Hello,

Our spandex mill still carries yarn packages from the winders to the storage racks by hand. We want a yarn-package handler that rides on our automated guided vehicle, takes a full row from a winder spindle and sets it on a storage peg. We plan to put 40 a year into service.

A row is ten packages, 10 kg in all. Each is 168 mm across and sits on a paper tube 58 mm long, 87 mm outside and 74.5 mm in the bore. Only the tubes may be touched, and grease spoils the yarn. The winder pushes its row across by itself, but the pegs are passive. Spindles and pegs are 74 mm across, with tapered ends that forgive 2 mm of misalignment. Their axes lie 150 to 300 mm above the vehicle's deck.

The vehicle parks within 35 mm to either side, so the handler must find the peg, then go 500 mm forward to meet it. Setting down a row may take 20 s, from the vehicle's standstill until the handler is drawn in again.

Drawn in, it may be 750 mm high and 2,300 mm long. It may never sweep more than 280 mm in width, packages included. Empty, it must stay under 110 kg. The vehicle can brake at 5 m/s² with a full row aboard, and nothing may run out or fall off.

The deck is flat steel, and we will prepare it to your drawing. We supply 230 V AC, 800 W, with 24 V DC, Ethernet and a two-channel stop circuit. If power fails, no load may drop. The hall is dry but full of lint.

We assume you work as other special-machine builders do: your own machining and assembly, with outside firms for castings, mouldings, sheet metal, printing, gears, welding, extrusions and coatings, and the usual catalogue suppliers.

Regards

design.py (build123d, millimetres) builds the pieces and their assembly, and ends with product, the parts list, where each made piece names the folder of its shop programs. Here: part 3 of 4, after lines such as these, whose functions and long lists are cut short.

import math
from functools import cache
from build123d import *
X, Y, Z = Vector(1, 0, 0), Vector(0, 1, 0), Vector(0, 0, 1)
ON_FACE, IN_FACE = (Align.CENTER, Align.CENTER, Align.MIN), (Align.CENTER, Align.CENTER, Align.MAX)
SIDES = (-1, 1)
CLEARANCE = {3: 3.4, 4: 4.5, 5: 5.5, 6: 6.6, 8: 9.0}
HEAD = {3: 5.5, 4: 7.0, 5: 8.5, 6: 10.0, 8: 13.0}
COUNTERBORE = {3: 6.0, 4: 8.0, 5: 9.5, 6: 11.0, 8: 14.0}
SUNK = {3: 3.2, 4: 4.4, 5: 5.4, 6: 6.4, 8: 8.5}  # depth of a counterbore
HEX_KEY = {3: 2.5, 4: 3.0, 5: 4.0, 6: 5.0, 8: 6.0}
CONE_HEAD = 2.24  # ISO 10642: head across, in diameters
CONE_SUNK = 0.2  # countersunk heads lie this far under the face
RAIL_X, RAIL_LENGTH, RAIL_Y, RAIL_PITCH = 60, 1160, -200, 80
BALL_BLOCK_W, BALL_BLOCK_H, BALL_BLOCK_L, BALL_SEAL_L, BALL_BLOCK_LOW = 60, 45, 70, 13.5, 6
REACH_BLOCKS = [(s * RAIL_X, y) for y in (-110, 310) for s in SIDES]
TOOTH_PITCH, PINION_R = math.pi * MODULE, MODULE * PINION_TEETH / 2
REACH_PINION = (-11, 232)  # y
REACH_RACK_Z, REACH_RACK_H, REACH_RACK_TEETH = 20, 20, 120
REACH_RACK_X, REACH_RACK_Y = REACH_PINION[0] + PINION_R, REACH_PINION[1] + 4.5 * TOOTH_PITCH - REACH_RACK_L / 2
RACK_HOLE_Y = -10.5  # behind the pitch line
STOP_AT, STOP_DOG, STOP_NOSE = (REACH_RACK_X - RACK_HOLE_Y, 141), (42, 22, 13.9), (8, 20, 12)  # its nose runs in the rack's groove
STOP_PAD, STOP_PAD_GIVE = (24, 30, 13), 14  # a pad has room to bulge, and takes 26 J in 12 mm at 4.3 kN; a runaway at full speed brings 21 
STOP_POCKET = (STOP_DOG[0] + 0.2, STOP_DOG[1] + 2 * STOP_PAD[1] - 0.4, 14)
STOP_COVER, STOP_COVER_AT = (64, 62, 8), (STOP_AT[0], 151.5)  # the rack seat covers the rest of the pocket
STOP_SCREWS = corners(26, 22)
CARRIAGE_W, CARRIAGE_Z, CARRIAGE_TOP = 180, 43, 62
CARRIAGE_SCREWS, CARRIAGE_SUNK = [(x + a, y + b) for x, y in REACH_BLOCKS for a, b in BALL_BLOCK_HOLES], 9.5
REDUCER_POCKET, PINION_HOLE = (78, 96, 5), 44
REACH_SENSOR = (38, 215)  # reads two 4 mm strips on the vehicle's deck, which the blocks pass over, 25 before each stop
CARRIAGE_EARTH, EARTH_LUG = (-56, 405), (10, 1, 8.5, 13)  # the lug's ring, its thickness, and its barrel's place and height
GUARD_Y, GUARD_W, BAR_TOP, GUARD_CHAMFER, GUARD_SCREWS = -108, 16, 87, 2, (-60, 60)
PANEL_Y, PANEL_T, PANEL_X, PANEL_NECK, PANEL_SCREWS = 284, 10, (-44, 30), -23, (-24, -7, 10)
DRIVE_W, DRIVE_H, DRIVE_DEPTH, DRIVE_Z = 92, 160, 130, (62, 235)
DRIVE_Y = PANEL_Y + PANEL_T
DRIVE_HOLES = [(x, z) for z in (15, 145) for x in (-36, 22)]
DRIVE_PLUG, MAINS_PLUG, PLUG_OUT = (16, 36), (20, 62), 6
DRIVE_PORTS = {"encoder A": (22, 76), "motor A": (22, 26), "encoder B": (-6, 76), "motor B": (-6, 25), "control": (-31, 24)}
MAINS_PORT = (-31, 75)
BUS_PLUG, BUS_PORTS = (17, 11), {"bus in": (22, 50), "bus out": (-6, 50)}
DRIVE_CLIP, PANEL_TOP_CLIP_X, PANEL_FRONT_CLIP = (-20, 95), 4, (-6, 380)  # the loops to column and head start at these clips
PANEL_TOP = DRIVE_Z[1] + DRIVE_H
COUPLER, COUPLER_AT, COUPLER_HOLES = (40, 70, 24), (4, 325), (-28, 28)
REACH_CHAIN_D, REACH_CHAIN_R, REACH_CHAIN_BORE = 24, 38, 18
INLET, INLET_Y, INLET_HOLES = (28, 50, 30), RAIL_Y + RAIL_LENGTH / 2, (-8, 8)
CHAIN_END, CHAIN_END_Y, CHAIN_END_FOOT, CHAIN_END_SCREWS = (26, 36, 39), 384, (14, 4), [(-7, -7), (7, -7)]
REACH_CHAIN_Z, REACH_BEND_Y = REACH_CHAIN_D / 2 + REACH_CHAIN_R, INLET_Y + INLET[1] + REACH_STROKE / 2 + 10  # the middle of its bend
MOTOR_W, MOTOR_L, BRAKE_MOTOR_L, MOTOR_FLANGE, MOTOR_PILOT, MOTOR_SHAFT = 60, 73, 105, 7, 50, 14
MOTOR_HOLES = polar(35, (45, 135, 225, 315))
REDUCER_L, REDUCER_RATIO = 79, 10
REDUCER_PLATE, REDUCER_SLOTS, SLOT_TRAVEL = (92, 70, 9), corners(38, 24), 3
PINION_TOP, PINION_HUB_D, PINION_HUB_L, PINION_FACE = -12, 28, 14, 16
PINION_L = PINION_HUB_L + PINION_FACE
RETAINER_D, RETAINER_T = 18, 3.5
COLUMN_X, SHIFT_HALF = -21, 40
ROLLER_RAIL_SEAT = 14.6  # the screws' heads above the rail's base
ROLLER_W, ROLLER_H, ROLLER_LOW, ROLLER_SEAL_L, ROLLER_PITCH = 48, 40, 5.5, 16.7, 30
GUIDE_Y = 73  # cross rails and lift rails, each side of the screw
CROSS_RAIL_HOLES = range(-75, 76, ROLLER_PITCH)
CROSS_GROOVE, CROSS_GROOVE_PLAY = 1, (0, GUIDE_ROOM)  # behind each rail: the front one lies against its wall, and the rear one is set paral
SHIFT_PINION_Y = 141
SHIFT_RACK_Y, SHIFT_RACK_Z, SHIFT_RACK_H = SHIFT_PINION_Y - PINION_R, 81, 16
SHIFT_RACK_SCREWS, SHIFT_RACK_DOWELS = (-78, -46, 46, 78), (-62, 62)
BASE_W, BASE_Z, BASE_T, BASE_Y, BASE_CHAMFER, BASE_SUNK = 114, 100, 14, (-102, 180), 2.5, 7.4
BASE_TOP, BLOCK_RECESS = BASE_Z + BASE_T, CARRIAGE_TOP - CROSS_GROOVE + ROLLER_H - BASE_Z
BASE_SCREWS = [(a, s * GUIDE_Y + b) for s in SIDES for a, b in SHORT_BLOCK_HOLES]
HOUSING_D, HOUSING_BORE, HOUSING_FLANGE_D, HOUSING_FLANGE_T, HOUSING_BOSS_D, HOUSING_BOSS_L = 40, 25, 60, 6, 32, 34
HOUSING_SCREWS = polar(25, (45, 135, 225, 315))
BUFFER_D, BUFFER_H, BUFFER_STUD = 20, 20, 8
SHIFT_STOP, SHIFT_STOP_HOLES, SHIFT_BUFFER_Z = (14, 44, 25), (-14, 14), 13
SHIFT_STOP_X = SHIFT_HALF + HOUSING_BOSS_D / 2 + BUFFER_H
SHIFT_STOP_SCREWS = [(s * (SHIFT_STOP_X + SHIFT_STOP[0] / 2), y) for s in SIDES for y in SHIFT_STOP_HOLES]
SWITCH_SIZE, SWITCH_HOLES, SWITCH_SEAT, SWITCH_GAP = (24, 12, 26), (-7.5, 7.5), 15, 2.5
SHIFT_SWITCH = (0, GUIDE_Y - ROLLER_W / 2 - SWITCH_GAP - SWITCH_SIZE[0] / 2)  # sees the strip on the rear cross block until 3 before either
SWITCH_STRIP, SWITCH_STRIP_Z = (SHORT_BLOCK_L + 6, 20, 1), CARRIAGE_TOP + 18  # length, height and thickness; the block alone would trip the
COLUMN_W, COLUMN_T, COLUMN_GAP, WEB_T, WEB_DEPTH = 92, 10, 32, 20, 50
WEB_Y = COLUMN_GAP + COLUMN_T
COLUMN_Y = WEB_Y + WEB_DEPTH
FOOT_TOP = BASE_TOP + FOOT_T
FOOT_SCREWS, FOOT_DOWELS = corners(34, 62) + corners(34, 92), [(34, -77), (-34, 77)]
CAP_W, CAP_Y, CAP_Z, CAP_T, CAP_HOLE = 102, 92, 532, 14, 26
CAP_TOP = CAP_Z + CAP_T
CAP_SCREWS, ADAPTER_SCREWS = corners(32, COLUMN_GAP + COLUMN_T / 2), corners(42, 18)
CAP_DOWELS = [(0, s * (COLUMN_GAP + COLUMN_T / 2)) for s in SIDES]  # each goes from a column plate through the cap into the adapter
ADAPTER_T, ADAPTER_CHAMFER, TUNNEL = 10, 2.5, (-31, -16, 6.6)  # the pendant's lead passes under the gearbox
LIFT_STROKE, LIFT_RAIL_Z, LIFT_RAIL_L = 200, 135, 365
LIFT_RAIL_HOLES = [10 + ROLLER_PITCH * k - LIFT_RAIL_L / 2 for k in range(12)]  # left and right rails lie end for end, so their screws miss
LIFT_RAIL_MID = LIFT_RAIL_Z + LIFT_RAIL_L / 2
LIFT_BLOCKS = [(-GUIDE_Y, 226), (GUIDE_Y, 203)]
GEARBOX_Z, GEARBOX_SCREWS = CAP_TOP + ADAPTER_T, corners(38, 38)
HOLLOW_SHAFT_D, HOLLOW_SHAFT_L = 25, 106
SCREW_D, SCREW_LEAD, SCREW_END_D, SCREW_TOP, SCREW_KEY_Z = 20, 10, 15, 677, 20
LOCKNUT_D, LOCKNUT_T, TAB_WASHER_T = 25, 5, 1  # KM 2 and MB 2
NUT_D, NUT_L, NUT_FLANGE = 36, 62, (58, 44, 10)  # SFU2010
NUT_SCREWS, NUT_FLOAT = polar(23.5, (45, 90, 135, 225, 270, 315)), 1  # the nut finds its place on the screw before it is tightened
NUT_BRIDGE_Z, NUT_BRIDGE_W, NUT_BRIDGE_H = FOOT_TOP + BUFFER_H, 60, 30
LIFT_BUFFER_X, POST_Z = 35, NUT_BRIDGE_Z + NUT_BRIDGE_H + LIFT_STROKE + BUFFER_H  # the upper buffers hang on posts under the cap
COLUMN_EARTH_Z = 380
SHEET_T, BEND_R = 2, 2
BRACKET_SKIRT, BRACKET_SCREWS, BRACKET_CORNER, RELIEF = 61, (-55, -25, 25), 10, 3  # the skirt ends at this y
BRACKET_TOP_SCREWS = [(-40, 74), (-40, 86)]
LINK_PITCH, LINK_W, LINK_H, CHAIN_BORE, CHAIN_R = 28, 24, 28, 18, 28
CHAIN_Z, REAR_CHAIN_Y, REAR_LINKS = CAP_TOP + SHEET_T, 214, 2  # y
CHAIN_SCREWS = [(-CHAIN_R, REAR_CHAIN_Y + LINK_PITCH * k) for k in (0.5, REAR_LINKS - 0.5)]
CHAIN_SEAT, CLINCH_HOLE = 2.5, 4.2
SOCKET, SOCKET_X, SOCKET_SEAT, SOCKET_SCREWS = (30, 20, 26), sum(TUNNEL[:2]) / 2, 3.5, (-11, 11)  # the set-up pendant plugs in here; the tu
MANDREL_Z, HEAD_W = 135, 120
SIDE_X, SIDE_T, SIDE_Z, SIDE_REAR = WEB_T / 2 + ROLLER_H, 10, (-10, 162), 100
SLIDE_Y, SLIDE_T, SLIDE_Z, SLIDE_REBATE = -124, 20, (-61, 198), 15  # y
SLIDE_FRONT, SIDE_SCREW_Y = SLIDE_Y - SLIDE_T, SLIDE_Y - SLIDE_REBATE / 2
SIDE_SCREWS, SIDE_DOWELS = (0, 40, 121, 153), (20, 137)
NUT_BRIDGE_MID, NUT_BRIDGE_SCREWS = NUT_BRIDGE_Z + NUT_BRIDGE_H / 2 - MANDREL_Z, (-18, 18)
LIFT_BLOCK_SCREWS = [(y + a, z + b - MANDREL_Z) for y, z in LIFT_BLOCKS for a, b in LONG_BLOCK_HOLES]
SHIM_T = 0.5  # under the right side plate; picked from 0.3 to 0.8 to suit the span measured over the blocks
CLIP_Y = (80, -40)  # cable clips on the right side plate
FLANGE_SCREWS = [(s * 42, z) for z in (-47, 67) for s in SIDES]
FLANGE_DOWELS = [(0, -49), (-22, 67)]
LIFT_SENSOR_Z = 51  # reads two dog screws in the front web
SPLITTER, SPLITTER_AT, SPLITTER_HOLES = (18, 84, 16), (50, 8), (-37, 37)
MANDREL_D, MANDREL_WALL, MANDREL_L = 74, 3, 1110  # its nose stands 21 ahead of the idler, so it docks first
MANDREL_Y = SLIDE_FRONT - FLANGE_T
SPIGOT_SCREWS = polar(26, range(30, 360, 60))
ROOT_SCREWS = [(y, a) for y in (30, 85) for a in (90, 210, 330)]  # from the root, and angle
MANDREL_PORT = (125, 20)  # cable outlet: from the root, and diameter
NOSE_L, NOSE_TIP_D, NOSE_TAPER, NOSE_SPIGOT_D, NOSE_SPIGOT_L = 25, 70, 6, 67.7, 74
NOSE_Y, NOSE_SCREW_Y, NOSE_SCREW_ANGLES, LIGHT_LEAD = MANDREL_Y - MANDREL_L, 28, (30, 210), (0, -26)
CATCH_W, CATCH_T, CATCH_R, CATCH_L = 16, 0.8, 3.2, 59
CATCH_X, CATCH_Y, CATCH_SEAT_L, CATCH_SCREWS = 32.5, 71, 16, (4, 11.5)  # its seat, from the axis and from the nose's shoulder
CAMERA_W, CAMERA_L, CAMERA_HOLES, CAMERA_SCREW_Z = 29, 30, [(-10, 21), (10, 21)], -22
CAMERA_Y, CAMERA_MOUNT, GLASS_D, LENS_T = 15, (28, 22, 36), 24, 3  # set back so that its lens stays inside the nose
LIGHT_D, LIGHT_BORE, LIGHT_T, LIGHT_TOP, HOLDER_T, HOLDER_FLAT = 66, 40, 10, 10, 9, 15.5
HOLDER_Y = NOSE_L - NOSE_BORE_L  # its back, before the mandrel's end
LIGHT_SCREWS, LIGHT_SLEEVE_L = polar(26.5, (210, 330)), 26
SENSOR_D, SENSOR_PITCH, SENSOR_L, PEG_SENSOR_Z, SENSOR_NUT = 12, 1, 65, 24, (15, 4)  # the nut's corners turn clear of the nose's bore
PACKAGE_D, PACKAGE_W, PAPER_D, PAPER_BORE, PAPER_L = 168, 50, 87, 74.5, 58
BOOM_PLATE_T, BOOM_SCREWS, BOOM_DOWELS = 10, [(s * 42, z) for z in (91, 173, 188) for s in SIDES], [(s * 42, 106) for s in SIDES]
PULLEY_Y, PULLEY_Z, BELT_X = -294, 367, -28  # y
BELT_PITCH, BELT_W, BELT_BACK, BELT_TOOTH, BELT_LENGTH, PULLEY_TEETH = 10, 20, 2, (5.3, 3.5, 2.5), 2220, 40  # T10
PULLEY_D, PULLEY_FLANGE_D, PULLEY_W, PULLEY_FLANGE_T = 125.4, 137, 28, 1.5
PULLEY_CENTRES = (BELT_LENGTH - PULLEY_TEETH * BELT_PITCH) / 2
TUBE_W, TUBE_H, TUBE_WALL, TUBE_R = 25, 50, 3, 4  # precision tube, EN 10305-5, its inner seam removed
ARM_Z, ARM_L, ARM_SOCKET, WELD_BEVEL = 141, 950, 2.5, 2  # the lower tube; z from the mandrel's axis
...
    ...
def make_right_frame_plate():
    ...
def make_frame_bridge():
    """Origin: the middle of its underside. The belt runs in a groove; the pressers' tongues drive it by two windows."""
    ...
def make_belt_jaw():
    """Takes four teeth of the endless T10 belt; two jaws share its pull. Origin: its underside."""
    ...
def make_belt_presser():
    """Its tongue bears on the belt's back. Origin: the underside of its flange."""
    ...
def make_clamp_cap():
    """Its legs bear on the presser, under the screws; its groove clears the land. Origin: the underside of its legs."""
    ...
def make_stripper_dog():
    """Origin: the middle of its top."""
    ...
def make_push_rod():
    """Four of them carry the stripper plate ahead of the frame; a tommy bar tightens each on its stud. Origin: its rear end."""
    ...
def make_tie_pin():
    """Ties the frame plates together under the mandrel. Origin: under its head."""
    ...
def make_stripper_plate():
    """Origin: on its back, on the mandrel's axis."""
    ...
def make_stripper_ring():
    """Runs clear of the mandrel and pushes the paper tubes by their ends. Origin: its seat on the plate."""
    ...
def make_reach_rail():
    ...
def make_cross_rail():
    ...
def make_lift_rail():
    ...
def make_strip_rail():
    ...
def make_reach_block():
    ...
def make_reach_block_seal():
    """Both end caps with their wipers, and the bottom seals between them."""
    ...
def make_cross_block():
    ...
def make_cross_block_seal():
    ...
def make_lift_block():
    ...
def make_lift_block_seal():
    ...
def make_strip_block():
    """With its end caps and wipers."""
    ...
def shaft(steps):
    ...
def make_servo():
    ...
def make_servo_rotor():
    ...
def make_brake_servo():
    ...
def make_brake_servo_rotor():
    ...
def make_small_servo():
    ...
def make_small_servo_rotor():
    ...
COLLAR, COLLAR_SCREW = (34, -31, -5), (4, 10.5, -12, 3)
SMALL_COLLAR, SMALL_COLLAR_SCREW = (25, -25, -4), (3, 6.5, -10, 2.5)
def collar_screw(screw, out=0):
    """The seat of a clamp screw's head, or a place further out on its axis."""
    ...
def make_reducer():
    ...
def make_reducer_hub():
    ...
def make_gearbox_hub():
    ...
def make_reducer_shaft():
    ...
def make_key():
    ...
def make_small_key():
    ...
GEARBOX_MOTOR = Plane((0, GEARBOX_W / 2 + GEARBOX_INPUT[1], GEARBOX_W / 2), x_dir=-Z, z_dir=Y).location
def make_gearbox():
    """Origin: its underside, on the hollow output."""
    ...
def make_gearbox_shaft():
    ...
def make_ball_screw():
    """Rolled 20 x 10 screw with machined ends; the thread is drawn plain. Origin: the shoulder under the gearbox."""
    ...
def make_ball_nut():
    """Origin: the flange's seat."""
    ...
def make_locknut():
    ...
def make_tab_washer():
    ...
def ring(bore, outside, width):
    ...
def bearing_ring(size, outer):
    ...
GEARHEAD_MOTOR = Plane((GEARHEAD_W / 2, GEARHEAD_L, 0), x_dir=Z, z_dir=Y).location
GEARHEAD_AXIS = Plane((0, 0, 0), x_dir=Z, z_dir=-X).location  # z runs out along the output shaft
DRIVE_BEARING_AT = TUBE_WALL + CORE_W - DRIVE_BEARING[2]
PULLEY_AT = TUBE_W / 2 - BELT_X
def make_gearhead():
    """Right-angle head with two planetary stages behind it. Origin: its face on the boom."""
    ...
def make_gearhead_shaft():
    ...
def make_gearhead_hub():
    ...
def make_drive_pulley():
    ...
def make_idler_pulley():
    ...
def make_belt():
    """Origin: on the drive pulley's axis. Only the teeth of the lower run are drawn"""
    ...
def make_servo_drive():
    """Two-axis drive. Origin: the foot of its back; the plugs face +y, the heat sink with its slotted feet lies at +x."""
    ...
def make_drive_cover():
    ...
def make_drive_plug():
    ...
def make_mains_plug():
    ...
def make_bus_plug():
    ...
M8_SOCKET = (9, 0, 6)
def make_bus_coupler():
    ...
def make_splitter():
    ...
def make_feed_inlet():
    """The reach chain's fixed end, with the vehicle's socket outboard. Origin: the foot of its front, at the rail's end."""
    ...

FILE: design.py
def make_chain_end():
    """The reach chain's moving end; its clamp takes the cables' pull. Origin: the foot of its front."""
    (w, length, h), (toe, t), half, z = CHAIN_END, CHAIN_END_FOOT, REACH_CHAIN_BORE / 2, REACH_CHAIN_Z + REACH_CHAIN_R - CARRIAGE_TOP
    with BuildPart() as p:
        slab(-w / 2, w / 2, 0, length, 0, h)
        slab(-w / 2, w / 2, -toe, 0, 0, t)
        slab(-half, half, 0, length, z - half, z + half, Mode.SUBTRACT)
        drilled(facing(Z, at_z(CHAIN_END_SCREWS, t)), CLEARANCE[4], t)
    return p.part


def make_pendant_socket():
    """Open upward. Origin: the foot of its back, on the adapter plate's edge."""
    w, t, h = SOCKET
    with BuildPart() as p:
        slab(-w / 2, w / 2, -t, 0, 0, h)
        drilled(facing(Z, [(0, -t / 2, h)]), 17, 12)
        counterbored(facing(-Y, [(x, -t, ADAPTER_T / 2) for x in SOCKET_SCREWS]), 3, t, t - SOCKET_SEAT)
    return p.part


def make_earth_lug():
    """A toothed ring with an upright barrel. Origin: under the ring."""
    d, t, out, h = EARTH_LUG
    with BuildPart() as p:
        spindle([(d, 0, t)])
        slab(-2.5, 2.5, 0, out, 0, t)
        spindle([(6, 0, h)], Pos(0, out))
        drilled(facing(Z, [(0, 0, t)]), 5.3, t)
    return p.part


def chain_link():
    """Pins at x = 0 and one pitch on; it bends toward +y. The outer cheeks of one link lap the inner cheeks of the next."""
    cheek, r = (LINK_H - CHAIN_BORE) / 2, LINK_W / 2
    with BuildPart() as p:
        for z0, way in ((0, 1), (LINK_H, -1)):
            for other, a, b in ((LINK_PITCH, cheek / 2, cheek), (0, 0, cheek / 2)):
                with BuildSketch(Plane.XY.offset(z0 + way * a)):
                    with Locations((LINK_PITCH / 2, 0)):
                        SlotCenterToCenter(LINK_PITCH, LINK_W)
                    with Locations((other, 0)):
                        Circle(r + 0.4, mode=Mode.SUBTRACT)
                extrude(amount=way * (b - a))
            spindle([(6, *sorted((z0, z0 + way * cheek / 2)))])
            drilled(facing(-way * Z, [(LINK_PITCH, 0, z0)]), 6.8, cheek / 2)
        slab(3, LINK_PITCH - 3, 0.2 - r, -CHAIN_BORE / 2, cheek, LINK_H - cheek)
        slab(9, LINK_PITCH - 9, CHAIN_BORE / 2, r - 0.2, cheek, LINK_H - cheek)
    return p.part


def chain(pins, screws):
    """A length of energy chain on its side, screwed down as a fixed guard for the leads on top of the column."""
    link = chain_link()
    with BuildPart() as p:
        for a, b in zip(pins, pins[1:]):
            with Locations(Pos(*a) * Rot(0, 0, math.degrees(math.atan2(b[1] - a[1], b[0] - a[0])))):
                add(link)
        drilled(facing(Z, at_z(screws, LINK_H)), COUNTERBORE[3], LINK_H - CHAIN_SEAT)
        drilled(facing(Z, at_z(screws, CHAIN_SEAT)), CLEARANCE[3], CHAIN_SEAT)
    return p.part


def make_rear_chain():
    return chain([(-CHAIN_R, REAR_CHAIN_Y + LINK_PITCH * k) for k in range(REAR_LINKS, -1, -1)], CHAIN_SCREWS)


def make_buffer():
    with BuildPart() as p:
        spindle([(BUFFER_D, 0, BUFFER_H), (6, -BUFFER_STUD, 0)])
    return p.part


def make_stop_pad():
    with BuildPart() as p:
        Box(*STOP_PAD, align=ON_FACE)
    return p.part


def make_clinch_nut():
    with BuildPart() as p:
        turned([(3, -0.9), (CLINCH_HOLE, -0.9), (CLINCH_HOLE, 0), (6.3, 0), (6.3, 1.5), (3, 1.5)])
    return p.part


def make_limit_switch():
    """Inductive block switch on z = 0; it senses at +x and its lead leaves at +y."""
    w, t, h = SWITCH_SIZE
    with BuildPart() as p:
        slab(-w / 2, w / 2, -t / 2, t / 2, 0, h)
        slab(-2.2, 2.2, -t / 2, 2 - t / 2, h - 14, h, Mode.SUBTRACT)
        counterbored(facing(Z, [(x, 0, h) for x in SWITCH_HOLES]), 3, h, h - SWITCH_SEAT)
    return p.part


def make_sensor():
    """M12 x 1 barrel; its face is on z = 0 and its lead leaves at -z."""
    with BuildPart() as p:
        spindle([(SENSOR_D, -SENSOR_L, -1)])
    return p.part


def make_sensor_face():
    return shaft([(SENSOR_D - 1.5, -1, 0)])


def make_sensor_nut():
    with BuildPart() as p:
        with BuildSketch():
            RegularPolygon(SENSOR_NUT[0] / 2, 6, major_radius=False)
            Circle(SENSOR_D / 2, mode=Mode.SUBTRACT)
        extrude(amount=SENSOR_NUT[1])
    return p.part


def make_camera():
    """29 x 29 x 42 with its C mount. Origin: the front of its body."""
    with BuildPart() as p:
        with BuildSketch(FRONT):
            RectangleRounded(CAMERA_W, CAMERA_W, 2.5)
        extrude(amount=-CAMERA_L)
        drilled(facing(-Z, at_z(CAMERA_HOLES, -CAMERA_W / 2)), 3, 6)
        spindle([M8_SOCKET], facing(Y, [(0, CAMERA_L, 0)])[0])
        case_screws = facing(-Y, [(s * 12, 0, -12) for s in SIDES])
        drilled(case_screws, 3, 1)
        drilled(case_screws, 1.3, 2)
    return p.part


def make_camera_mount():
    """The C mount and the lens's barrel as one tube"""
    outside, bore, length = CAMERA_MOUNT
    with BuildPart() as p:
        turned([(GLASS_D, 0), (outside, 0), (outside, -length), (bore, -length), (bore, 1 - length), (GLASS_D, 1 - length), (GLASS_D, 1 + LENS_T - length),
                (bore, 1 + LENS_T - length), (bore, -2), (GLASS_D, -2)], Axis.Y)
    return p.part


def make_image_sensor():
    with BuildPart() as p:
        turned([(0, 0), (GLASS_D, 0), (GLASS_D, -2), (0, -2)], Axis.Y)
        slab(-7.5, 7.5, -2, -1, -7.5, 7.5, Mode.SUBTRACT)
        slab(-6.5, 6.5, -3, -1, -6.5, 6.5)
    return p.part

def make_ring_light():
    """Origin: its back."""
    with BuildPart() as p:
        with BuildSketch(FRONT):
            Circle(LIGHT_D / 2)
            Circle(LIGHT_BORE / 2, mode=Mode.SUBTRACT)
            with Locations((0, LIGHT_TOP)):
                Rectangle(LIGHT_D, LIGHT_D, align=(Align.CENTER, Align.MIN), mode=Mode.SUBTRACT)
        extrude(amount=LIGHT_T)
        drilled(facing(Y, at_y(LIGHT_SCREWS, 0)), 3, 8)
        spindle([(5.2, 0, LIGHT_SLEEVE_L)], facing(Y, at_y([LIGHT_LEAD], 0))[0])  # the lead's sleeve
    return p.part


def make_grommet():
    """Follows the mandrel's wall. Origin: on the mandrel's axis."""
    r, d = MANDREL_D / 2, MANDREL_PORT[1]
    with BuildPart() as p:
        with BuildSketch(FRONT):
            Circle(r + 1.5)
            Circle(r - MANDREL_WALL - 1.5, mode=Mode.SUBTRACT)
        extrude(amount=d, both=True)
        spindle([(d + 4, 0, 2 * r)], mode=Mode.INTERSECT)
        with BuildPart(mode=Mode.SUBTRACT):
            with BuildSketch(FRONT):
                Circle(r)
                Circle(r - MANDREL_WALL, mode=Mode.SUBTRACT)
            extrude(amount=d, both=True)
            spindle([(d, 0, 2 * r)], mode=Mode.SUBTRACT)
        spindle([(d - 3, 0, 2 * r)], mode=Mode.SUBTRACT)
    return p.part


CLIP_LOOP, CLIP_FOOT = 8, 2  # the cables lie this far behind the clip's screw
CLIP_LAYERS = [6.5 + 4.8 * k for k in range(5)]


def make_cable_clip():
    """Holds five cables above one another. Origin: its screw."""
    with BuildPart() as p:
        slab(-5, 5, -5, CLIP_LOOP + 3, 0, CLIP_FOOT)
        slab(-5, 5, CLIP_LOOP - 3, CLIP_LOOP + 3, CLIP_FOOT, CLIP_LAYERS[-1] + 4.6)
        slab(-3, 3, CLIP_LOOP - 3, CLIP_LOOP + 3, CLIP_LAYERS[0] - 2.4, CLIP_LAYERS[-1] + 3, Mode.SUBTRACT)
        drilled(facing(Z, [(0, 0, CLIP_FOOT)]), CLEARANCE[4], CLIP_FOOT)
    return p.part


# ================================================================ screws and pins
def socket(size, top, depth):
    with BuildSketch(Plane.XY.offset(top)) as key:
        RegularPolygon(size / 2, 6, major_radius=False)
    extrude(key.sketch, amount=-depth, mode=Mode.SUBTRACT)


@cache
def fastener(standard, d, length):
    c = 0.1 * d
    tip = [(0, -length), (d - 2 * c, -length), (d, c - length)]
    with BuildPart() as p:
        if standard == "ISO4762":
            turned([*tip, (d, 0), (HEAD[d], 0), (HEAD[d], d - c), (HEAD[d] - 2 * c, d), (0, d)])
            socket(HEX_KEY[d], d, 0.55 * d)
        elif standard == "ISO10642":
            turned([*tip, (d, -(CONE_HEAD - 1) * d / 2), (CONE_HEAD * d, 0), (0, 0)])
            socket(HEX_KEY[d] * 0.8, 0, 0.44 * d)
        elif standard == "ISO7380":
            turned([*tip, (d, 0), (1.9 * d, 0), (1.9 * d, 0.1 * d), (1.5 * d, 0.38 * d), (0.9 * d, 0.55 * d), (0, 0.55 * d)])
            socket(HEX_KEY[d] * 0.83, 0.55 * d, 0.33 * d)
        elif standard == "ISO4026":
            turned([*tip, (d, 0), (0, 0)])
            socket(d / 2, 0, 0.6 * d)
        elif standard == "ROD":
            turned([*tip, (d, 0), (0, 0)])
        else:  # ISO 2338 dowel pin
            turned([(0, 0), (d - 2 * c, 0), (d, c), (d, length - c), (d - 2 * c, length), (0, length)])
    return p.part


# ================================================================ where things stand
def moved(frame, places):
    return [frame * place for place in places]


COLUMN = Pos(COLUMN_X, 0, 0)
HEAD_AT = Pos(COLUMN_X, 0, MANDREL_Z)
BOOM = Pos(COLUMN_X, PULLEY_Y, PULLEY_Z)
IDLER = BOOM * Plane((-TUBE_W / 2, -PULLEY_CENTRES, 0), x_dir=Z, z_dir=-X).location
GEARHEAD = BOOM * Pos(TUBE_W / 2, 0, 0)
DRIVE_SHAFT = GEARHEAD * GEARHEAD_AXIS
SMALL_MOTOR = GEARHEAD * GEARHEAD_MOTOR
GEARBOX = COLUMN * Pos(0, 0, GEARBOX_Z)
LIFT_MOTOR = GEARBOX * GEARBOX_MOTOR
NOSE = HEAD_AT * Pos(0, NOSE_Y, 0)
BRIDGE = BOOM * Pos(0, BRIDGE_Y, FRAME_TOP)
PUSHER = HEAD_AT * Pos(0, PULLEY_Y + FRAME_FACE - PUSH_ROD_L, 0)
FLIP = Rot(180, 0, 0)
TO_FRONT = Rot(90, 0, 0)  # z to -y

# The two pinion drives: the case, and the shaft turned so that a tooth stands in a gap of its rack
PINION_DRIVES = [Pos(*REACH_PINION, CARRIAGE_TOP - REDUCER_POCKET[2] + REDUCER_PLATE[2]) * Rot(0, 0, 90), Pos(COLUMN_X, SHIFT_PINION_Y, BASE_TOP + REDUCER_PLATE[2])]
SHIFT_MESH = math.degrees((TOOTH_PITCH / 2 - COLUMN_X % TOOTH_PITCH) / PINION_R)
PINION_SHAFTS = [PINION_DRIVES[0] * Rot(0, 0, -90), PINION_DRIVES[1] * Rot(0, 0, SHIFT_MESH - 90)]
PINION_MOTORS = [drive * Pos(0, 0, REDUCER_L) for drive in PINION_DRIVES]
CROSS_GUIDES = [Pos(0, s * GUIDE_Y, CARRIAGE_TOP - CROSS_GROOVE) * Rot(0, 0, 90) for s in SIDES]


def lift_guide(side, y, z):
    return COLUMN * Plane((side * WEB_T / 2, y, z), x_dir=Y, z_dir=side * X).location


LIFT_RAILS = [lift_guide(s, y, LIFT_RAIL_MID) for y, _ in LIFT_BLOCKS for s in SIDES]
LIFT_SADDLES = [lift_guide(s, y, z) for y, z in LIFT_BLOCKS for s in SIDES]
CROSS_SADDLES = [COLUMN * guide for guide in CROSS_GUIDES]
REACH_SADDLES = [Pos(x, y) for x, y in REACH_BLOCKS]
DRIVES = [Pos(0, DRIVE_Y, z) for z in DRIVE_Z]
LUGS = [Pos(COLUMN_X - TUBE_W / 2 - SWITCH_SIZE[0] / 2, PULLEY_Y + y, LUG_Z) for y in LUG_Y]
SWITCHES = [Pos(*SHIFT_SWITCH, CARRIAGE_TOP) * Rot(0, 0, 90), *[lug * Pos(-SWITCH_OUT, 0) * Rot(0, 180, 0) for lug in LUGS]]
# Sensors for reach, lift and peg: the place of the face, and how far behind it the jam nut sits
SENSORS = [Pos(*REACH_SENSOR, BALL_BLOCK_LOW) * FLIP, HEAD_AT * Pos(0, -COLUMN_Y - 8, LIFT_SENSOR_Z) * Rot(-90, 0, 0), NOSE * Pos(0, 1 - NOSE_L, PEG_SENSOR_Z) * TO_FRONT]
SENSOR_NUTS = [BALL_BLOCK_LOW - CARRIAGE_TOP - SENSOR_NUT[1], SLIDE_Y + COLUMN_Y + 8, HOLDER_Y + HOLDER_T + 1 - NOSE_L]
STOP_FLOOR = Pos(*STOP_AT, CARRIAGE_TOP - STOP_POCKET[2])
SHIFT_STOPS = [Rot(0, 0, turn) * Pos(SHIFT_STOP_X, 0, CARRIAGE_TOP) for turn in (180, 0)]
POSTS = [COLUMN * Pos(s * LIFT_BUFFER_X, 0, POST_Z) for s in SIDES]
STOP_LUGS = [BOOM * Pos(0, y, TUBE_H / 2) * Rot(0, 0, turn) for y, turn in zip(STOP_LUG_Y, (0, 180))]
BUFFERS = [*[stop * Pos(0, 0, SHIFT_BUFFER_Z) * Rot(0, -90, 0) for stop in SHIFT_STOPS], *[COLUMN * Pos(s * LIFT_BUFFER_X, 0, FOOT_TOP) for s in SIDES], *[post * FLIP for post in POSTS],
           *[lug * Pos(0, 0, STRIP_BUFFER_Z) * TO_FRONT for lug in STOP_LUGS]]
STRIP_GUIDE, *STRIP_SADDLES = [BOOM * Plane((STRIP_RAIL_X, y, 0), x_dir=Z, z_dir=-X).location for y in (STRIP_RAIL_Y, *STRIP_BLOCK_Y)]
PUSH_RODS = moved(HEAD_AT, facing(-Y, at_y(PUSH_SCREWS, PULLEY_Y + FRAME_FACE)))
CATCHES = [NOSE * Plane((s * CATCH_X, CATCH_Y, 0), x_dir=-Y, z_dir=s * X).location for s in SIDES]
CHAIN_END_AT = Pos(RAIL_X, CHAIN_END_Y, CARRIAGE_TOP)
EARTH_LUGS = [Pos(*CARRIAGE_EARTH, CARRIAGE_TOP), COLUMN * Pos(0, COLUMN_Y, COLUMN_EARTH_Z) * Rot(0, 180, 0) * Rot(-90, 0, 0), BOOM * Pos(*EARTH_SCREW, -TUBE_H / 2)]
CLAMPS = [BOOM * Pos(BELT_X, BRIDGE_Y + y) for y in CLAMP_Y]
CLIPS = [*[HEAD_AT * Pos(SIDE_X + SIDE_T / 2, y, SIDE_Z[1]) for y in CLIP_Y], Pos(PANEL_TOP_CLIP_X, PANEL_Y + PANEL_T / 2, PANEL_TOP),
         Pos(PANEL_FRONT_CLIP[0], PANEL_Y, PANEL_FRONT_CLIP[1]) * TO_FRONT, DRIVES[1] * Pos(*DRIVE_CLIP, DRIVE_H)]
RETAINERS = [*[s * Pos(0, 0, PINION_TOP - PINION_L) * FLIP for s in PINION_SHAFTS], DRIVE_SHAFT * Pos(0, 0, PULLEY_AT + PULLEY_W / 2)]
IDLER_END = IDLER * Pos(0, 0, IDLER_COLLAR[1] + IDLER_SEAT_L)
IDLER_BEARINGS = [IDLER * Pos(0, 0, IDLER_COLLAR[1] + z) for z in (0, IDLER_BEARING[2] + IDLER_WASHER_T)]
PACKAGE = PUSHER * Pos(0, -PUSH_PLATE[2] - RING_T) * TO_FRONT


def both_sides(points, x):
    return [place for s in SIDES for place in facing(s * X, at_x(points, s * x))]


CAP, CONE, BUTTON, GRUB, STUD, DOWEL = "ISO4762", "ISO10642", "ISO7380", "ISO4026", "ROD", "ISO2338"
SIDE_HEADS, FRAME_OUT = SIDE_X + SIDE_T - SUNK[6], FRAME_X + FRAME_T
# Screws are class 12.9 and set with threadlocker, as the vehicle shakes; earth and bonding screws clamp toothed lugs on masked, bare metal.
# name: standard, size, length, places
FASTENERS = {
    "Carriage screw": (CAP, 8, 16, facing(Z, at_z(CARRIAGE_SCREWS, CARRIAGE_TOP - CARRIAGE_SUNK))),
    "Stop cover screw": (CAP, 5, 16, [Pos(*STOP_COVER_AT, CARRIAGE_TOP + STOP_COVER[2]) * Pos(a, b) for a, b in STOP_SCREWS]),
    "Shift stop screw": (CAP, 5, 30, facing(Z, at_z(SHIFT_STOP_SCREWS, CARRIAGE_TOP + SHIFT_STOP[2] - SUNK[5]))),
    "Bonding screw": (CAP, 5, 8, [lug * Pos(0, 0, EARTH_LUG[1]) for lug in EARTH_LUGS[:2]]),
    "Chain end screw": (CAP, 4, 12, [CHAIN_END_AT * Pos(x, y, CHAIN_END_FOOT[1]) for x, y in CHAIN_END_SCREWS]),
    "Cross rail screw": (CAP, 6, 25, [g * Pos(0, y, ROLLER_RAIL_SEAT) for g in CROSS_GUIDES for y in CROSS_RAIL_HOLES]),
    "Guard screw": (CAP, 6, 30, [Pos(x, GUARD_Y, BAR_TOP - SUNK[6]) for x in GUARD_SCREWS]),
    "Rack screw": (CAP, 5, 40, [Pos(x, SHIFT_RACK_Y + RACK_HOLE_Y, SHIFT_RACK_Z + SHIFT_RACK_H - SUNK[5]) for x in SHIFT_RACK_SCREWS]),
    "Rack dowel": (DOWEL, 4, 40, [Pos(x, SHIFT_RACK_Y + RACK_HOLE_Y, CARRIAGE_TOP - 8) for x in SHIFT_RACK_DOWELS]),
    "Panel screw": (CAP, 5, 25, facing(-Z, [(x, PANEL_Y + PANEL_T / 2, CARRIAGE_Z + SUNK[5]) for x in PANEL_SCREWS])),
    "Drive screw": (CAP, 4, 12, [d * place for d in DRIVES for place in facing(-Y, at_y(DRIVE_HOLES, SUNK[4] - PANEL_T))]),
    "Coupler screw": (CAP, 4, 16, facing(-Y, [(COUPLER_AT[0], PANEL_Y - 10, COUPLER_AT[1] + z) for z in COUPLER_HOLES])),
    "Switch screw": (CAP, 3, 20, [s * Pos(x, 0, SWITCH_SEAT) for s in SWITCHES for x in SWITCH_HOLES]),
    "Reducer screw": (CAP, 5, 12, [d * place for d in PINION_DRIVES for place in facing(-Z, at_z(MOTOR_HOLES, SUNK[5] - REDUCER_PLATE[2]))]),
    "Slot screw": (CAP, 5, 14, [d * Pos(x, y, -5) for d in PINION_DRIVES for x, y in REDUCER_SLOTS]),
    "Motor screw": (CAP, 4, 16, [m * Pos(x, y, MOTOR_FLANGE) for m in (*PINION_MOTORS, LIFT_MOTOR) for x, y in MOTOR_HOLES]),
    "Collar screw": (CAP, 4, 12, [m * collar_screw(COLLAR_SCREW) for m in (*PINION_MOTORS, LIFT_MOTOR)]),
    "Small collar screw": (CAP, 3, 10, [SMALL_MOTOR * collar_screw(SMALL_COLLAR_SCREW)]),
    "Retainer screw": (CONE, 5, 12, [*[r * Pos(0, 0, RETAINER_T - CONE_SUNK) for r in RETAINERS], IDLER_END * Pos(0, 0, IDLER_RETAINER[1] - CONE_SUNK)]),
    "Base screw": (CAP, 6, 12, moved(COLUMN, facing(Z, at_z(BASE_SCREWS, BASE_TOP - BASE_SUNK)))),
    "Housing screw": (CAP, 4, 16, moved(COLUMN, facing(-Z, at_z(HOUSING_SCREWS, BASE_Z - HOUSING_FLANGE_T)))),
    "Foot dowel": (DOWEL, 6, 16, moved(COLUMN, facing(Z, at_z(FOOT_DOWELS, BASE_TOP - 8)))),
    "Foot screw": (CAP, 8, 20, moved(COLUMN, facing(Z, at_z(FOOT_SCREWS, FOOT_TOP)))),
    "Lift rail screw": (CAP, 6, 25, [r * Pos(0, y, ROLLER_RAIL_SEAT) for r in LIFT_RAILS for y in LIFT_RAIL_HOLES]),
    "Dog screw": (CAP, 6, 8, moved(HEAD_AT, facing(-Y, [(0, -COLUMN_Y, LIFT_SENSOR_Z + z) for z in (0, LIFT_STROKE)]))),
    "Cap dowel": (DOWEL, 5, 30, moved(COLUMN, facing(Z, at_z(CAP_DOWELS, CAP_Z - 10)))),
    "Cap screw": (CAP, 5, 16, moved(COLUMN, facing(Z, at_z(CAP_SCREWS, CAP_TOP - SUNK[5])))),
    "Post screw": (CAP, 6, 20, [post * Pos(0, 0, CAP_TOP - SUNK[6] - POST_Z) for post in POSTS]),
    "Adapter screw": (CAP, 6, 22, moved(COLUMN, facing(-Z, at_z(ADAPTER_SCREWS, CAP_Z)))),
    "Gearbox screw": (CAP, 5, 12, moved(COLUMN, facing(-Z, at_z(GEARBOX_SCREWS, CAP_TOP + SUNK[5])))),
    "Bracket screw": (BUTTON, 4, 8, moved(COLUMN, facing(-X, [(-CAP_W / 2 - SHEET_T, y, CAP_Z + CAP_T / 2) for y in BRACKET_SCREWS]) + facing(Z, at_z(BRACKET_TOP_SCREWS, CHAIN_Z)))),
    "Chain screw": (CAP, 3, 6, moved(COLUMN, facing(Z, at_z(CHAIN_SCREWS, CHAIN_Z + CHAIN_SEAT)))),
    "Inlet screw": (CAP, 3, 8, moved(COLUMN, facing(-Y, [(SOCKET_X + x, -SOCKET_SEAT - CAP_W / 2, CAP_TOP + ADAPTER_T / 2) for x in SOCKET_SCREWS]))),
    "Nut screw": (CAP, 6, 20, moved(COLUMN, facing(-Z, at_z(NUT_SCREWS, NUT_BRIDGE_Z - NUT_FLANGE[2])))),
    "Lift block screw": (CAP, 6, 10, moved(HEAD_AT, both_sides(LIFT_BLOCK_SCREWS, SIDE_HEADS))),
    "Nut bridge screw": (CAP, 6, 16, moved(HEAD_AT, both_sides([(y, NUT_BRIDGE_MID) for y in NUT_BRIDGE_SCREWS], SIDE_HEADS))),
    "Slide screw": (CAP, 6, 16, moved(HEAD_AT, both_sides([(SIDE_SCREW_Y, z) for z in SIDE_SCREWS], SIDE_HEADS))),
    "Side dowel": (DOWEL, 5, 20, moved(HEAD_AT, both_sides([(0, NUT_BRIDGE_MID), *[(SIDE_SCREW_Y, z) for z in SIDE_DOWELS]], SIDE_X - 10))),
    "Clip screw": (BUTTON, 4, 8, [c * Pos(0, 0, CLIP_FOOT) for c in CLIPS]),
    "Flange screw": (CAP, 8, 25, moved(HEAD_AT, facing(-Y, at_y(FLANGE_SCREWS, MANDREL_Y + SUNK[8])))),
    "Flange dowel": (DOWEL, 8, 24, moved(HEAD_AT, facing(-Y, at_y(FLANGE_DOWELS, SLIDE_FRONT + 12)))),
    "Spigot screw": (CAP, 8, 20, moved(HEAD_AT, facing(Y, at_y(SPIGOT_SCREWS, SLIDE_FRONT - SUNK[8])))),
    "Splitter screw": (CAP, 3, 16, moved(HEAD_AT, facing(-Y, [(SPLITTER_AT[0], MANDREL_Y - 10, SPLITTER_AT[1] + z) for z in SPLITTER_HOLES]))),
    "Root screw": (CONE, 3, 8, [HEAD_AT * radial(MANDREL_D / 2 - CONE_SUNK, MANDREL_Y - y, a) for y, a in ROOT_SCREWS]),
    "Nose screw": (CONE, 3, 10, [NOSE * radial(MANDREL_D / 2 - CONE_SUNK, NOSE_SCREW_Y, a) for a in NOSE_SCREW_ANGLES]),
    "Catch screw": (BUTTON, 3, 6, [catch * Pos(x, 0, CATCH_T) for catch in CATCHES for x in CATCH_SCREWS]),
    "Light holder screw": (CONE, 3, 10, [NOSE * radial(MANDREL_D / 2 - CONE_SUNK, -HOLDER_Y - HOLDER_T / 2, a) for a in (0, 180)]),
    "Camera screw": (CAP, 3, 12, moved(NOSE, facing(-Z, [(x, y + CAMERA_Y, CAMERA_SCREW_Z) for x, y in CAMERA_HOLES]))),
    "Light screw": (CAP, 3, 14, moved(NOSE, facing(Y, at_y(LIGHT_SCREWS, -HOLDER_Y)))),
    "Boom screw": (CAP, 6, 20, moved(HEAD_AT, facing(-Y, at_y(BOOM_SCREWS, SLIDE_FRONT - BOOM_PLATE_T + SUNK[6])))),
    "Boom dowel": (DOWEL, 8, 20, moved(HEAD_AT, facing(-Y, at_y(BOOM_DOWELS, SLIDE_FRONT + 10)))),
    "Earth screw": (CAP, 5, 20, [EARTH_LUGS[2] * Pos(0, 0, EARTH_LUG[1])]),
    "Gearhead screw": (CAP, 4, 20, moved(GEARHEAD, facing(-X, at_x(GEARHEAD_SCREWS, 8.6 - CORE_W - TUBE_WALL)))),
    "Small motor screw": (CAP, 4, 12, [SMALL_MOTOR * Pos(x, y, 5) for x, y in SMALL_MOTOR_HOLES]),
    "Idler screw": (CAP, 8, 16, [IDLER * Pos(0, 0, SUNK[8] - CORE_W - TUBE_WALL) * FLIP]),
    "Tension pin": (DOWEL, 8, 24, [BOOM * facing(X, [(-12, TENSION_PIN_Y - PULLEY_CENTRES, JACK_Z)])[0]]),
    "Jack screw": (GRUB, 8, JACK_L, [BOOM * facing(-Y, [(TUBE_WALL + (CORE_W - TUBE_W) / 2, TENSION_PIN_Y - 4 - JACK_L - PULLEY_CENTRES, JACK_Z)])[0]]),
    "Strip rail screw": (CAP, 4, 14, [STRIP_GUIDE * Pos(0, y, STRIP_RAIL_SEAT) for y in STRIP_RAIL_HOLES]),
    "Strip block screw": (CAP, 4, 14, moved(BOOM, facing(-X, [(SUNK[4] - FRAME_OUT, y + a, b) for y in STRIP_BLOCK_Y for a, b in STRIP_BLOCK_HOLES]))),
    "Stripper dog screw": (CAP, 5, 20, [BOOM * Pos(0, STRIP_DOG_Y + y, FRAME_TOP + BRIDGE_T - SUNK[5]) for y in STRIP_DOG_SCREWS]),
    "Push stud": (STUD, 6, 25, [rod * Pos(0, 0, 13) for rod in PUSH_RODS]),
    "Tie screw": (CAP, 6, 16, moved(BOOM, facing(-X, at_x([TIE_AT], SUNK[6] - FRAME_OUT)))),
    "Bridge screw": (CAP, 6, 20, [BRIDGE * Pos(s * (FRAME_X + FRAME_T / 2), y, BRIDGE_T - SUNK[6]) for s in SIDES for y in BRIDGE_SCREWS]),
    "Clamp screw": (CAP, 3, 30, [c * Pos(x, y, CLAMP_Z + PRESSER_T + CLAMP_CAP_T - SUNK[3]) for c in CLAMPS for x, y in CLAMP_SCREWS]),
    "Stripper plate screw": (CAP, 6, 16, moved(PUSHER, facing(-Y, at_y(PUSH_SCREWS, SUNK[6] - PUSH_PLATE[2])))),
    "Ring screw": (CAP, 4, 25, moved(PUSHER, facing(-Y, at_y(RING_SCREWS, -PUSH_PLATE[2] - 15)))),
}


def fitted(name):
    standard, d, length, places = FASTENERS[name]
    return copies(places, fastener(standard, d, length))


def copies(places, piece):
    return [place * piece for place in places]


if __name__ == "__main__":
    assembly = Compound(children=[
        *copies([Pos(s * RAIL_X, RAIL_Y) for s in SIDES], make_reach_rail()),  # Reach rail
        Pos(REACH_RACK_X, REACH_RACK_Y, REACH_RACK_Z) * Rot(0, 0, 90) * make_reach_rack(),  # Reach rack-1
        *copies(REACH_SADDLES, make_reach_block()),  # Reach block
        *copies(REACH_SADDLES, make_reach_block_seal()),  # Reach block seal
        Pos(0, 0, CARRIAGE_TOP) * make_carriage_plate(),  # Carriage plate-1
        STOP_FLOOR * make_stop_dog(),  # Stop dog-1
        *copies([STOP_FLOOR * Pos(0, s * (STOP_DOG[1] + STOP_POCKET[1]) / 4) for s in SIDES], make_stop_pad()),  # Stop pad
        Pos(*STOP_COVER_AT, CARRIAGE_TOP) * make_stop_cover(),  # Stop cover-1
        *copies(SHIFT_STOPS, make_shift_stop()),  # Shift stop
        Pos(0, GUARD_Y, CARRIAGE_TOP) * make_guard_bar(),  # Guard bar-1
        Pos(0, SHIFT_RACK_Y, CARRIAGE_TOP) * make_rack_seat(),  # Rack seat-1
        Pos(0, SHIFT_RACK_Y, SHIFT_RACK_Z) * make_shift_rack(),  # Shift rack-1
        *copies(CROSS_GUIDES, make_cross_rail()),  # Cross rail
        *copies(BUFFERS, make_buffer()),  # Buffer
        *copies(SWITCHES, make_limit_switch()),  # Limit switch
        *copies(SENSORS, make_sensor()),  # Sensor
        *copies(SENSORS, make_sensor_face()),  # Sensor face
        *copies([s * Pos(0, 0, z) for s, z in zip(SENSORS, SENSOR_NUTS)], make_sensor_nut()),  # Sensor nut
        Pos(0, PANEL_Y, CARRIAGE_TOP) * make_drive_panel(),  # Drive panel-1
        *copies(DRIVES, make_servo_drive()),  # Servo drive
        *copies(DRIVES, make_drive_cover()),  # Drive cover
        *copies([d * Pos(x, DRIVE_DEPTH, z) for d in DRIVES for x, z in DRIVE_PORTS.values()], make_drive_plug()),  # Drive plug
        *copies([d * Pos(MAINS_PORT[0], DRIVE_DEPTH, MAINS_PORT[1]) for d in DRIVES], make_mains_plug()),  # Mains plug
        *copies([d * Pos(x, DRIVE_DEPTH, z) for d in DRIVES for x, z in BUS_PORTS.values()], make_bus_plug()),  # Bus plug
        Pos(RAIL_X, INLET_Y) * make_feed_inlet(),  # Feed inlet-1
        CHAIN_END_AT * make_chain_end(),  # Chain end-1
        *copies(EARTH_LUGS, make_earth_lug()),  # Earth lug
        Pos(COUPLER_AT[0], PANEL_Y, COUPLER_AT[1]) * make_bus_coupler(),  # Bus coupler-1
        *copies(PINION_DRIVES, make_reducer_plate()),  # Reducer plate
        *copies(PINION_DRIVES, make_reducer()),  # Reducer
        *copies(PINION_SHAFTS, make_reducer_shaft()),  # Reducer shaft
        *copies(PINION_MOTORS, make_reducer_hub()),  # Reducer hub
        *copies(PINION_MOTORS, make_servo()),  # Servo
        *copies(PINION_MOTORS, make_servo_rotor()),  # Servo rotor
        *copies([s * Pos(0, 0, PINION_TOP - PINION_L) for s in PINION_SHAFTS], make_pinion()),  # Pinion
        *copies([*[s * Pos(MOTOR_SHAFT / 2, 0, PINION_TOP - PINION_L / 2) for s in PINION_SHAFTS], GEARBOX * Pos(SCREW_END_D / 2, 0, SCREW_KEY_Z)], make_key()),  # Key
        *copies(RETAINERS, make_retainer()),  # Retainer
        *copies(CROSS_SADDLES, make_cross_block()),  # Cross block

        *copies(CROSS_SADDLES, make_cross_block_seal()),  # Cross block seal
        COLUMN * Pos(0, GUIDE_Y - ROLLER_W / 2, SWITCH_STRIP_Z) * make_switch_strip(),  # Switch strip-1
        COLUMN * Pos(0, 0, BASE_Z) * make_column_base(),  # Column base-1
        COLUMN * Pos(0, 0, BASE_Z) * make_foot_housing(),  # Foot housing-1
        COLUMN * Pos(0, 0, BASE_TOP) * make_column_foot(),  # Column foot-1
        *copies([COLUMN * Rot(0, 0, turn) * Pos(0, COLUMN_GAP, FOOT_TOP) for turn in (180, 0)], make_column_plate()),  # Column plate
        COLUMN * Rot(0, 0, 180) * Pos(0, WEB_Y, FOOT_TOP) * make_front_web(),  # Front web-1
        COLUMN * Pos(0, WEB_Y, FOOT_TOP) * make_rear_web(),  # Rear web-1
        *copies(LIFT_RAILS, make_lift_rail()),  # Lift rail
        COLUMN * Pos(0, 0, CAP_Z) * make_column_cap(),  # Column cap-1
        *copies(POSTS, make_stop_post()),  # Stop post
        COLUMN * Pos(0, 0, CAP_TOP) * make_adapter_plate(),  # Adapter plate-1
        GEARBOX * make_gearbox(),  # Gearbox-1
        GEARBOX * make_gearbox_shaft(),  # Gearbox shaft-1
        LIFT_MOTOR * make_gearbox_hub(),  # Gearbox hub-1
        LIFT_MOTOR * make_brake_servo(),  # Brake servo-1
        LIFT_MOTOR * make_brake_servo_rotor(),  # Brake servo rotor-1
        GEARBOX * make_ball_screw(),  # Ball screw-1
        GEARBOX * Pos(0, 0, HOLLOW_SHAFT_L) * make_tab_washer(),  # Tab washer-1
        *copies([GEARBOX * Pos(0, 0, HOLLOW_SHAFT_L + TAB_WASHER_T + z) for z in (0, LOCKNUT_T)], make_locknut()),  # Locknut
        COLUMN * Pos(-CAP_W / 2, 0, CAP_TOP) * make_chain_bracket(),  # Chain bracket-1
        *copies(moved(COLUMN, facing(-Z, at_z(CHAIN_SCREWS, CAP_TOP))), make_clinch_nut()),  # Clinch nut
        COLUMN * Pos(0, 0, CHAIN_Z) * make_rear_chain(),  # Rear chain-1
        COLUMN * Pos(SOCKET_X, -CAP_W / 2, CAP_TOP) * make_pendant_socket(),  # Pendant socket-1
        COLUMN * Pos(0, 0, NUT_BRIDGE_Z) * make_ball_nut(),  # Ball nut-1
        COLUMN * Pos(0, 0, NUT_BRIDGE_Z) * make_nut_bridge(),  # Nut bridge-1
        *copies(LIFT_SADDLES, make_lift_block()),  # Lift block
        *copies(LIFT_SADDLES, make_lift_block_seal()),  # Lift block seal
        HEAD_AT * Pos(-SIDE_X, 0) * make_left_lift_plate(),  # Left lift plate-1
        HEAD_AT * Pos(SIDE_X, 0) * make_right_lift_plate(),  # Right lift plate-1
        HEAD_AT * Plane((SIDE_X - SHIM_T, 0, NUT_BRIDGE_MID), x_dir=Y, z_dir=X).location * make_bridge_shim(),  # Bridge shim-1
        HEAD_AT * Plane((SIDE_X - SHIM_T, SIDE_SCREW_Y, 0), x_dir=Z, z_dir=X).location * make_slide_shim(),  # Slide shim-1
        *copies(CLIPS, make_cable_clip()),  # Cable clip
        HEAD_AT * Pos(0, SLIDE_FRONT) * make_slide_plate(),  # Slide plate-1
        HEAD_AT * Pos(0, SLIDE_FRONT) * make_mandrel_flange(),  # Mandrel flange-1
        HEAD_AT * Pos(SPLITTER_AT[0], MANDREL_Y, SPLITTER_AT[1]) * make_splitter(),  # Splitter-1
        HEAD_AT * Pos(0, MANDREL_Y) * make_mandrel_spigot(),  # Mandrel spigot-1
        HEAD_AT * Pos(0, MANDREL_Y) * make_mandrel(),  # Mandrel-1
        HEAD_AT * Pos(0, MANDREL_Y - MANDREL_PORT[0]) * make_grommet(),  # Grommet-1
        NOSE * make_camera_tube(),  # Camera tube-1
        *copies(CATCHES, make_package_catch()),  # Package catch
        NOSE * Pos(0, -HOLDER_Y) * make_light_holder(),  # Light holder-1
        NOSE * Pos(0, -HOLDER_Y - HOLDER_T) * make_ring_light(),  # Ring light-1
        NOSE * Pos(0, CAMERA_Y) * make_camera(),  # Camera-1
        NOSE * Pos(0, CAMERA_Y) * make_camera_mount(),  # Camera mount-1
        NOSE * Pos(0, CAMERA_Y) * make_image_sensor(),  # Image sensor-1
        NOSE * Pos(0, CAMERA_Y - CAMERA_MOUNT[2] + LENS_T + 1) * TO_FRONT * shaft([(GLASS_D, 0, LENS_T)]),  # Lens-1
        HEAD_AT * Pos(0, SLIDE_FRONT) * make_boom_plate(),  # Boom plate-1
        BOOM * Pos(0, 0, -TUBE_H / 2) * make_boom_shelf(),  # Boom shelf-1
        BOOM * make_boom_tube(),  # Boom tube-1
        HEAD_AT * Pos(0, SLIDE_FRONT - BOOM_PLATE_T + ARM_SOCKET, ARM_Z) * make_switch_arm(),  # Switch arm-1
        HEAD_AT * Pos(-TUBE_W / 2, SLIDE_FRONT - BOOM_PLATE_T, ARM_Z) * make_boom_gusset(),  # Boom gusset-1
        BOOM * Pos(0, STRUT_Y, -TUBE_H / 2 - STRUT[2]) * make_boom_strut(),  # Boom strut-1
        BOOM * Pos(-TUBE_W / 2, STRIP_RAIL_Y) * make_rail_pad(),  # Rail pad-1
        *copies(STOP_LUGS, make_stop_lug()),  # Stop lug
        *copies(LUGS, make_switch_lug()),  # Switch lug
        GEARHEAD * Pos(-TUBE_WALL, 0) * make_drive_block(),  # Drive block-1
        DRIVE_SHAFT * Pos(0, 0, DRIVE_BEARING_AT) * bearing_ring(DRIVE_BEARING, True),  # Drive bearing outer-1
        DRIVE_SHAFT * Pos(0, 0, DRIVE_BEARING_AT) * bearing_ring(DRIVE_BEARING, False),  # Drive bearing inner-1
        GEARHEAD * make_gearhead(),  # Gearhead-1
        DRIVE_SHAFT * make_gearhead_shaft(),  # Gearhead shaft-1
        SMALL_MOTOR * make_gearhead_hub(),  # Gearhead hub-1
        SMALL_MOTOR * make_small_servo(),  # Small servo-1
        SMALL_MOTOR * make_small_servo_rotor(),  # Small servo rotor-1
        DRIVE_SHAFT * Pos(DRIVE_BEARING[0] / 2, 0, PULLEY_AT) * make_small_key(),  # Small key-1
        DRIVE_SHAFT * Pos(0, 0, PULLEY_AT) * make_drive_pulley(),  # Drive pulley-1
        BOOM * Pos(TUBE_WALL - TUBE_W / 2, -PULLEY_CENTRES) * make_tension_block(),  # Tension block-1
        IDLER * make_idler_shaft(),  # Idler shaft-1
        *copies(IDLER_BEARINGS, bearing_ring(IDLER_BEARING, True)),  # Idler bearing outer
        *copies(IDLER_BEARINGS, bearing_ring(IDLER_BEARING, False)),  # Idler bearing inner
        IDLER * Pos(0, 0, IDLER_COLLAR[1] + IDLER_BEARING[2]) * make_idler_washer(),  # Idler washer-1
        IDLER * Pos(0, 0, IDLER_COLLAR[1] + IDLER_SEAT_L / 2) * make_idler_pulley(),  # Idler pulley-1
        IDLER_END * make_idler_retainer(),  # Idler retainer-1
        BOOM * Pos(BELT_X - BELT_W / 2, 0) * make_belt(),  # Belt-1
        STRIP_GUIDE * make_strip_rail(),  # Strip rail-1
        *copies(STRIP_SADDLES, make_strip_block()),  # Strip block
        BOOM * Pos(-FRAME_X, 0) * make_left_frame_plate(),  # Left frame plate-1
        BOOM * Pos(FRAME_X, 0) * make_right_frame_plate(),  # Right frame plate-1
        BRIDGE * make_frame_bridge(),  # Frame bridge-1
        BOOM * Pos(0, STRIP_DOG_Y, FRAME_TOP) * make_stripper_dog(),  # Stripper dog-1
        *copies([c * Pos(0, 0, JAW_Z) for c in CLAMPS], make_belt_jaw()),  # Belt jaw
        *copies([c * Pos(0, 0, CLAMP_Z) for c in CLAMPS], make_belt_presser()),  # Belt presser
        *copies([c * Pos(0, 0, CLAMP_Z + PRESSER_T) for c in CLAMPS], make_clamp_cap()),  # Clamp cap
        BOOM * facing(X, at_x([TIE_AT], FRAME_OUT))[0] * make_tie_pin(),  # Tie pin-1
        *copies(PUSH_RODS, make_push_rod()),  # Push rod
        PUSHER * make_stripper_plate(),  # Stripper plate-1
        PUSHER * Pos(0, -PUSH_PLATE[2]) * make_stripper_ring(),  # Stripper ring-1
        PACKAGE * ring(PAPER_BORE, PAPER_D, PAPER_L),  # Paper tube-1
        PACKAGE * Pos(0, 0, (PAPER_L - PACKAGE_W) / 2) * ring(PAPER_D, PACKAGE_D, PACKAGE_W),  # Yarn-1
        *fitted("Carriage screw"),  # Carriage screw
        *fitted("Stop cover screw"),  # Stop cover screw
        *fitted("Shift stop screw"),  # Shift stop screw
        *fitted("Bonding screw"),  # Bonding screw
        *fitted("Chain end screw"),  # Chain end screw
        *fitted("Cross rail screw"),  # Cross rail screw
        *fitted("Guard screw"),  # Guard screw
        *fitted("Rack screw"),  # Rack screw
        *fitted("Rack dowel"),  # Rack dowel
        *fitted("Panel screw"),  # Panel screw
        *fitted("Drive screw"),  # Drive screw
        *fitted("Coupler screw"),  # Coupler screw
        *fitted("Switch screw"),  # Switch screw
        *fitted("Reducer screw"),  # Reducer screw
        *fitted("Slot screw"),  # Slot screw
        *fitted("Motor screw"),  # Motor screw
        *fitted("Collar screw"),  # Collar screw
        *fitted("Small collar screw"),  # Small collar screw
        *fitted("Retainer screw"),  # Retainer screw
        *fitted("Base screw"),  # Base screw
        *fitted("Housing screw"),  # Housing screw
        *fitted("Foot dowel"),  # Foot dowel
        *fitted("Foot screw"),  # Foot screw
        *fitted("Lift rail screw"),  # Lift rail screw
        *fitted("Dog screw"),  # Dog screw
        *fitted("Cap dowel"),  # Cap dowel
        *fitted("Cap screw"),  # Cap screw
        *fitted("Post screw"),  # Post screw
        *fitted("Adapter screw"),  # Adapter screw
        *fitted("Gearbox screw"),  # Gearbox screw
        *fitted("Bracket screw"),  # Bracket screw
        *fitted("Chain screw"),  # Chain screw
        *fitted("Inlet screw"),  # Inlet screw
        *fitted("Nut screw"),  # Nut screw
        *fitted("Lift block screw"),  # Lift block screw
        *fitted("Nut bridge screw"),  # Nut bridge screw
        *fitted("Slide screw"),  # Slide screw
        *fitted("Side dowel"),  # Side dowel
        *fitted("Clip screw"),  # Clip screw
        *fitted("Flange screw"),  # Flange screw
        *fitted("Flange dowel"),  # Flange dowel
        *fitted("Spigot screw"),  # Spigot screw
        *fitted("Splitter screw"),  # Splitter screw
        *fitted("Root screw"),  # Root screw
        *fitted("Nose screw"),  # Nose screw
        *fitted("Catch screw"),  # Catch screw
        *fitted("Light holder screw"),  # Light holder screw
        *fitted("Camera screw"),  # Camera screw
        *fitted("Light screw"),  # Light screw
        *fitted("Boom screw"),  # Boom screw
        *fitted("Boom dowel"),  # Boom dowel
        *fitted("Earth screw"),  # Earth screw
        *fitted("Gearhead screw"),  # Gearhead screw
        *fitted("Small motor screw"),  # Small motor screw
        *fitted("Idler screw"),  # Idler screw
        *fitted("Tension pin"),  # Tension pin
        *fitted("Jack screw"),  # Jack screw
        *fitted("Strip rail screw"),  # Strip rail screw
        *fitted("Strip block screw"),  # Strip block screw
        *fitted("Stripper dog screw"),  # Stripper dog screw
        *fitted("Push stud"),  # Push stud
        *fitted("Tie screw"),  # Tie screw
        *fitted("Bridge screw"),  # Bridge screw
        *fitted("Clamp screw"),  # Clamp screw
        *fitted("Stripper plate screw"),  # Stripper plate screw
        *fitted("Ring screw"),  # Ring screw
    ])

    def named(piece, *numbers):
        """Copies of a piece; all of them if it is a screw or pin and no numbers are given."""
        return [f"{piece}-{n}" for n in numbers or range(1, len(FASTENERS[piece][3]) + 1 if piece in FASTENERS else 2)]

    def each(*pieces):
        return [copy for piece in pieces for copy in named(piece)]

    def span(first, last):
        return range(first, last + 1)

    def put(copies, way, travel):
        return {"put": copies, "from": list(way), "travel": travel}

    def drive_in(name, *numbers, extra=0):
        """One step for each way that the screws or pins of that name go in."""
        ways = {}
        for copy in named(name, *numbers):
            way = FASTENERS[name][3][int(copy.rpartition("-")[2]) - 1].z_axis.direction
            ways.setdefault(tuple(round(v, 4) + 0.0 for v in way), []).append(copy)
        return [put(group, way, FASTENERS[name][2] + 15 + extra) for way, group in ways.items()]

    def bench(name, first, steps, way, travel):
        """A group that is built aside and then fitted."""
        return [{"group": name, "steps": [{"put": first}, *steps]}, put(["@" + name], way, travel)]

    def guide_block(kind, n):
        return named(f"{kind} block", n) + named(f"{kind} block seal", n)

    def sensor(n):
        return named("Sensor", n) + named("Sensor face", n)

    def pinion_drive(n, key_way):
        four = span(4 * n - 3, 4 * n)
        return [*bench(f"pinion drive {n}", [f"Reducer-{n}", f"Reducer shaft-{n}", f"Reducer hub-{n}"], [
            put([f"Reducer plate-{n}"], -Z, 50), *drive_in("Reducer screw", *four), put([f"Key-{n}"], key_way, 10), put([f"Pinion-{n}"], -Z, 35),
            put([f"Retainer-{n}"], -Z, 10), *drive_in("Retainer screw", n)], Z, 60), *drive_in("Slot screw", *four),
            put([f"Servo-{n}", f"Servo rotor-{n}"], Z, 35), *drive_in("Motor screw", *four), *drive_in("Collar screw", n, extra=25)]

    def laid(body, d, *corners):
        """Points along a cable that is tied to one body, with bends of 3.3 diameters at the corners."""
        points = [Vector(c) for c in corners]
        ways = [(b - a).normalized() for a, b in zip(points, points[1:])]
        stations = [(points[0], ways[0])]
        for corner, before, after in zip(points[1:], ways, ways[1:]):
            reach = max(3.3 * d * math.tan(math.radians(before.get_angle(after)) / 2), 3)
            stations += [(corner - before * reach, before), (corner + after * reach, after)]
        return [[body, [round(v, 2) for v in point], [round(v, 4) for v in way]] for point, way in (*stations, (points[-1], ways[-1]))]

    def cable(d, *legs):
        return {"d": d, "finish": "black rubber", "through": [point for body, *corners in legs for point in laid(body, d, *corners)]}

    PLUG_Y = DRIVE_Y + DRIVE_DEPTH + PLUG_OUT
    LOOM_Y, BUS_Y, MAINS_Y = PLUG_Y + 22, PLUG_Y + 30, PLUG_Y + 38  # the lanes behind the drives
    BETWEEN_DRIVES, OVER_DRIVES = (DRIVE_Z[0] + DRIVE_H + DRIVE_Z[1]) / 2, PANEL_TOP + 4
    MAINS, CONTROL, ETHERNET, POWER, SIGNAL, EARTH, LEAD = 8, 6.5, 6, 5.5, 4.5, 4.2, 3.5  # cable diameters

    def from_plug(drive, port, x, up_to=None, offset=0, lane=LOOM_Y):
        z = DRIVE_Z[drive] + {**DRIVE_PORTS, **BUS_PORTS, "mains": MAINS_PORT}[port][1] + offset
        return [(x, PLUG_Y, z), (x, lane, z)] + ([(x, lane, up_to)] if up_to else [])
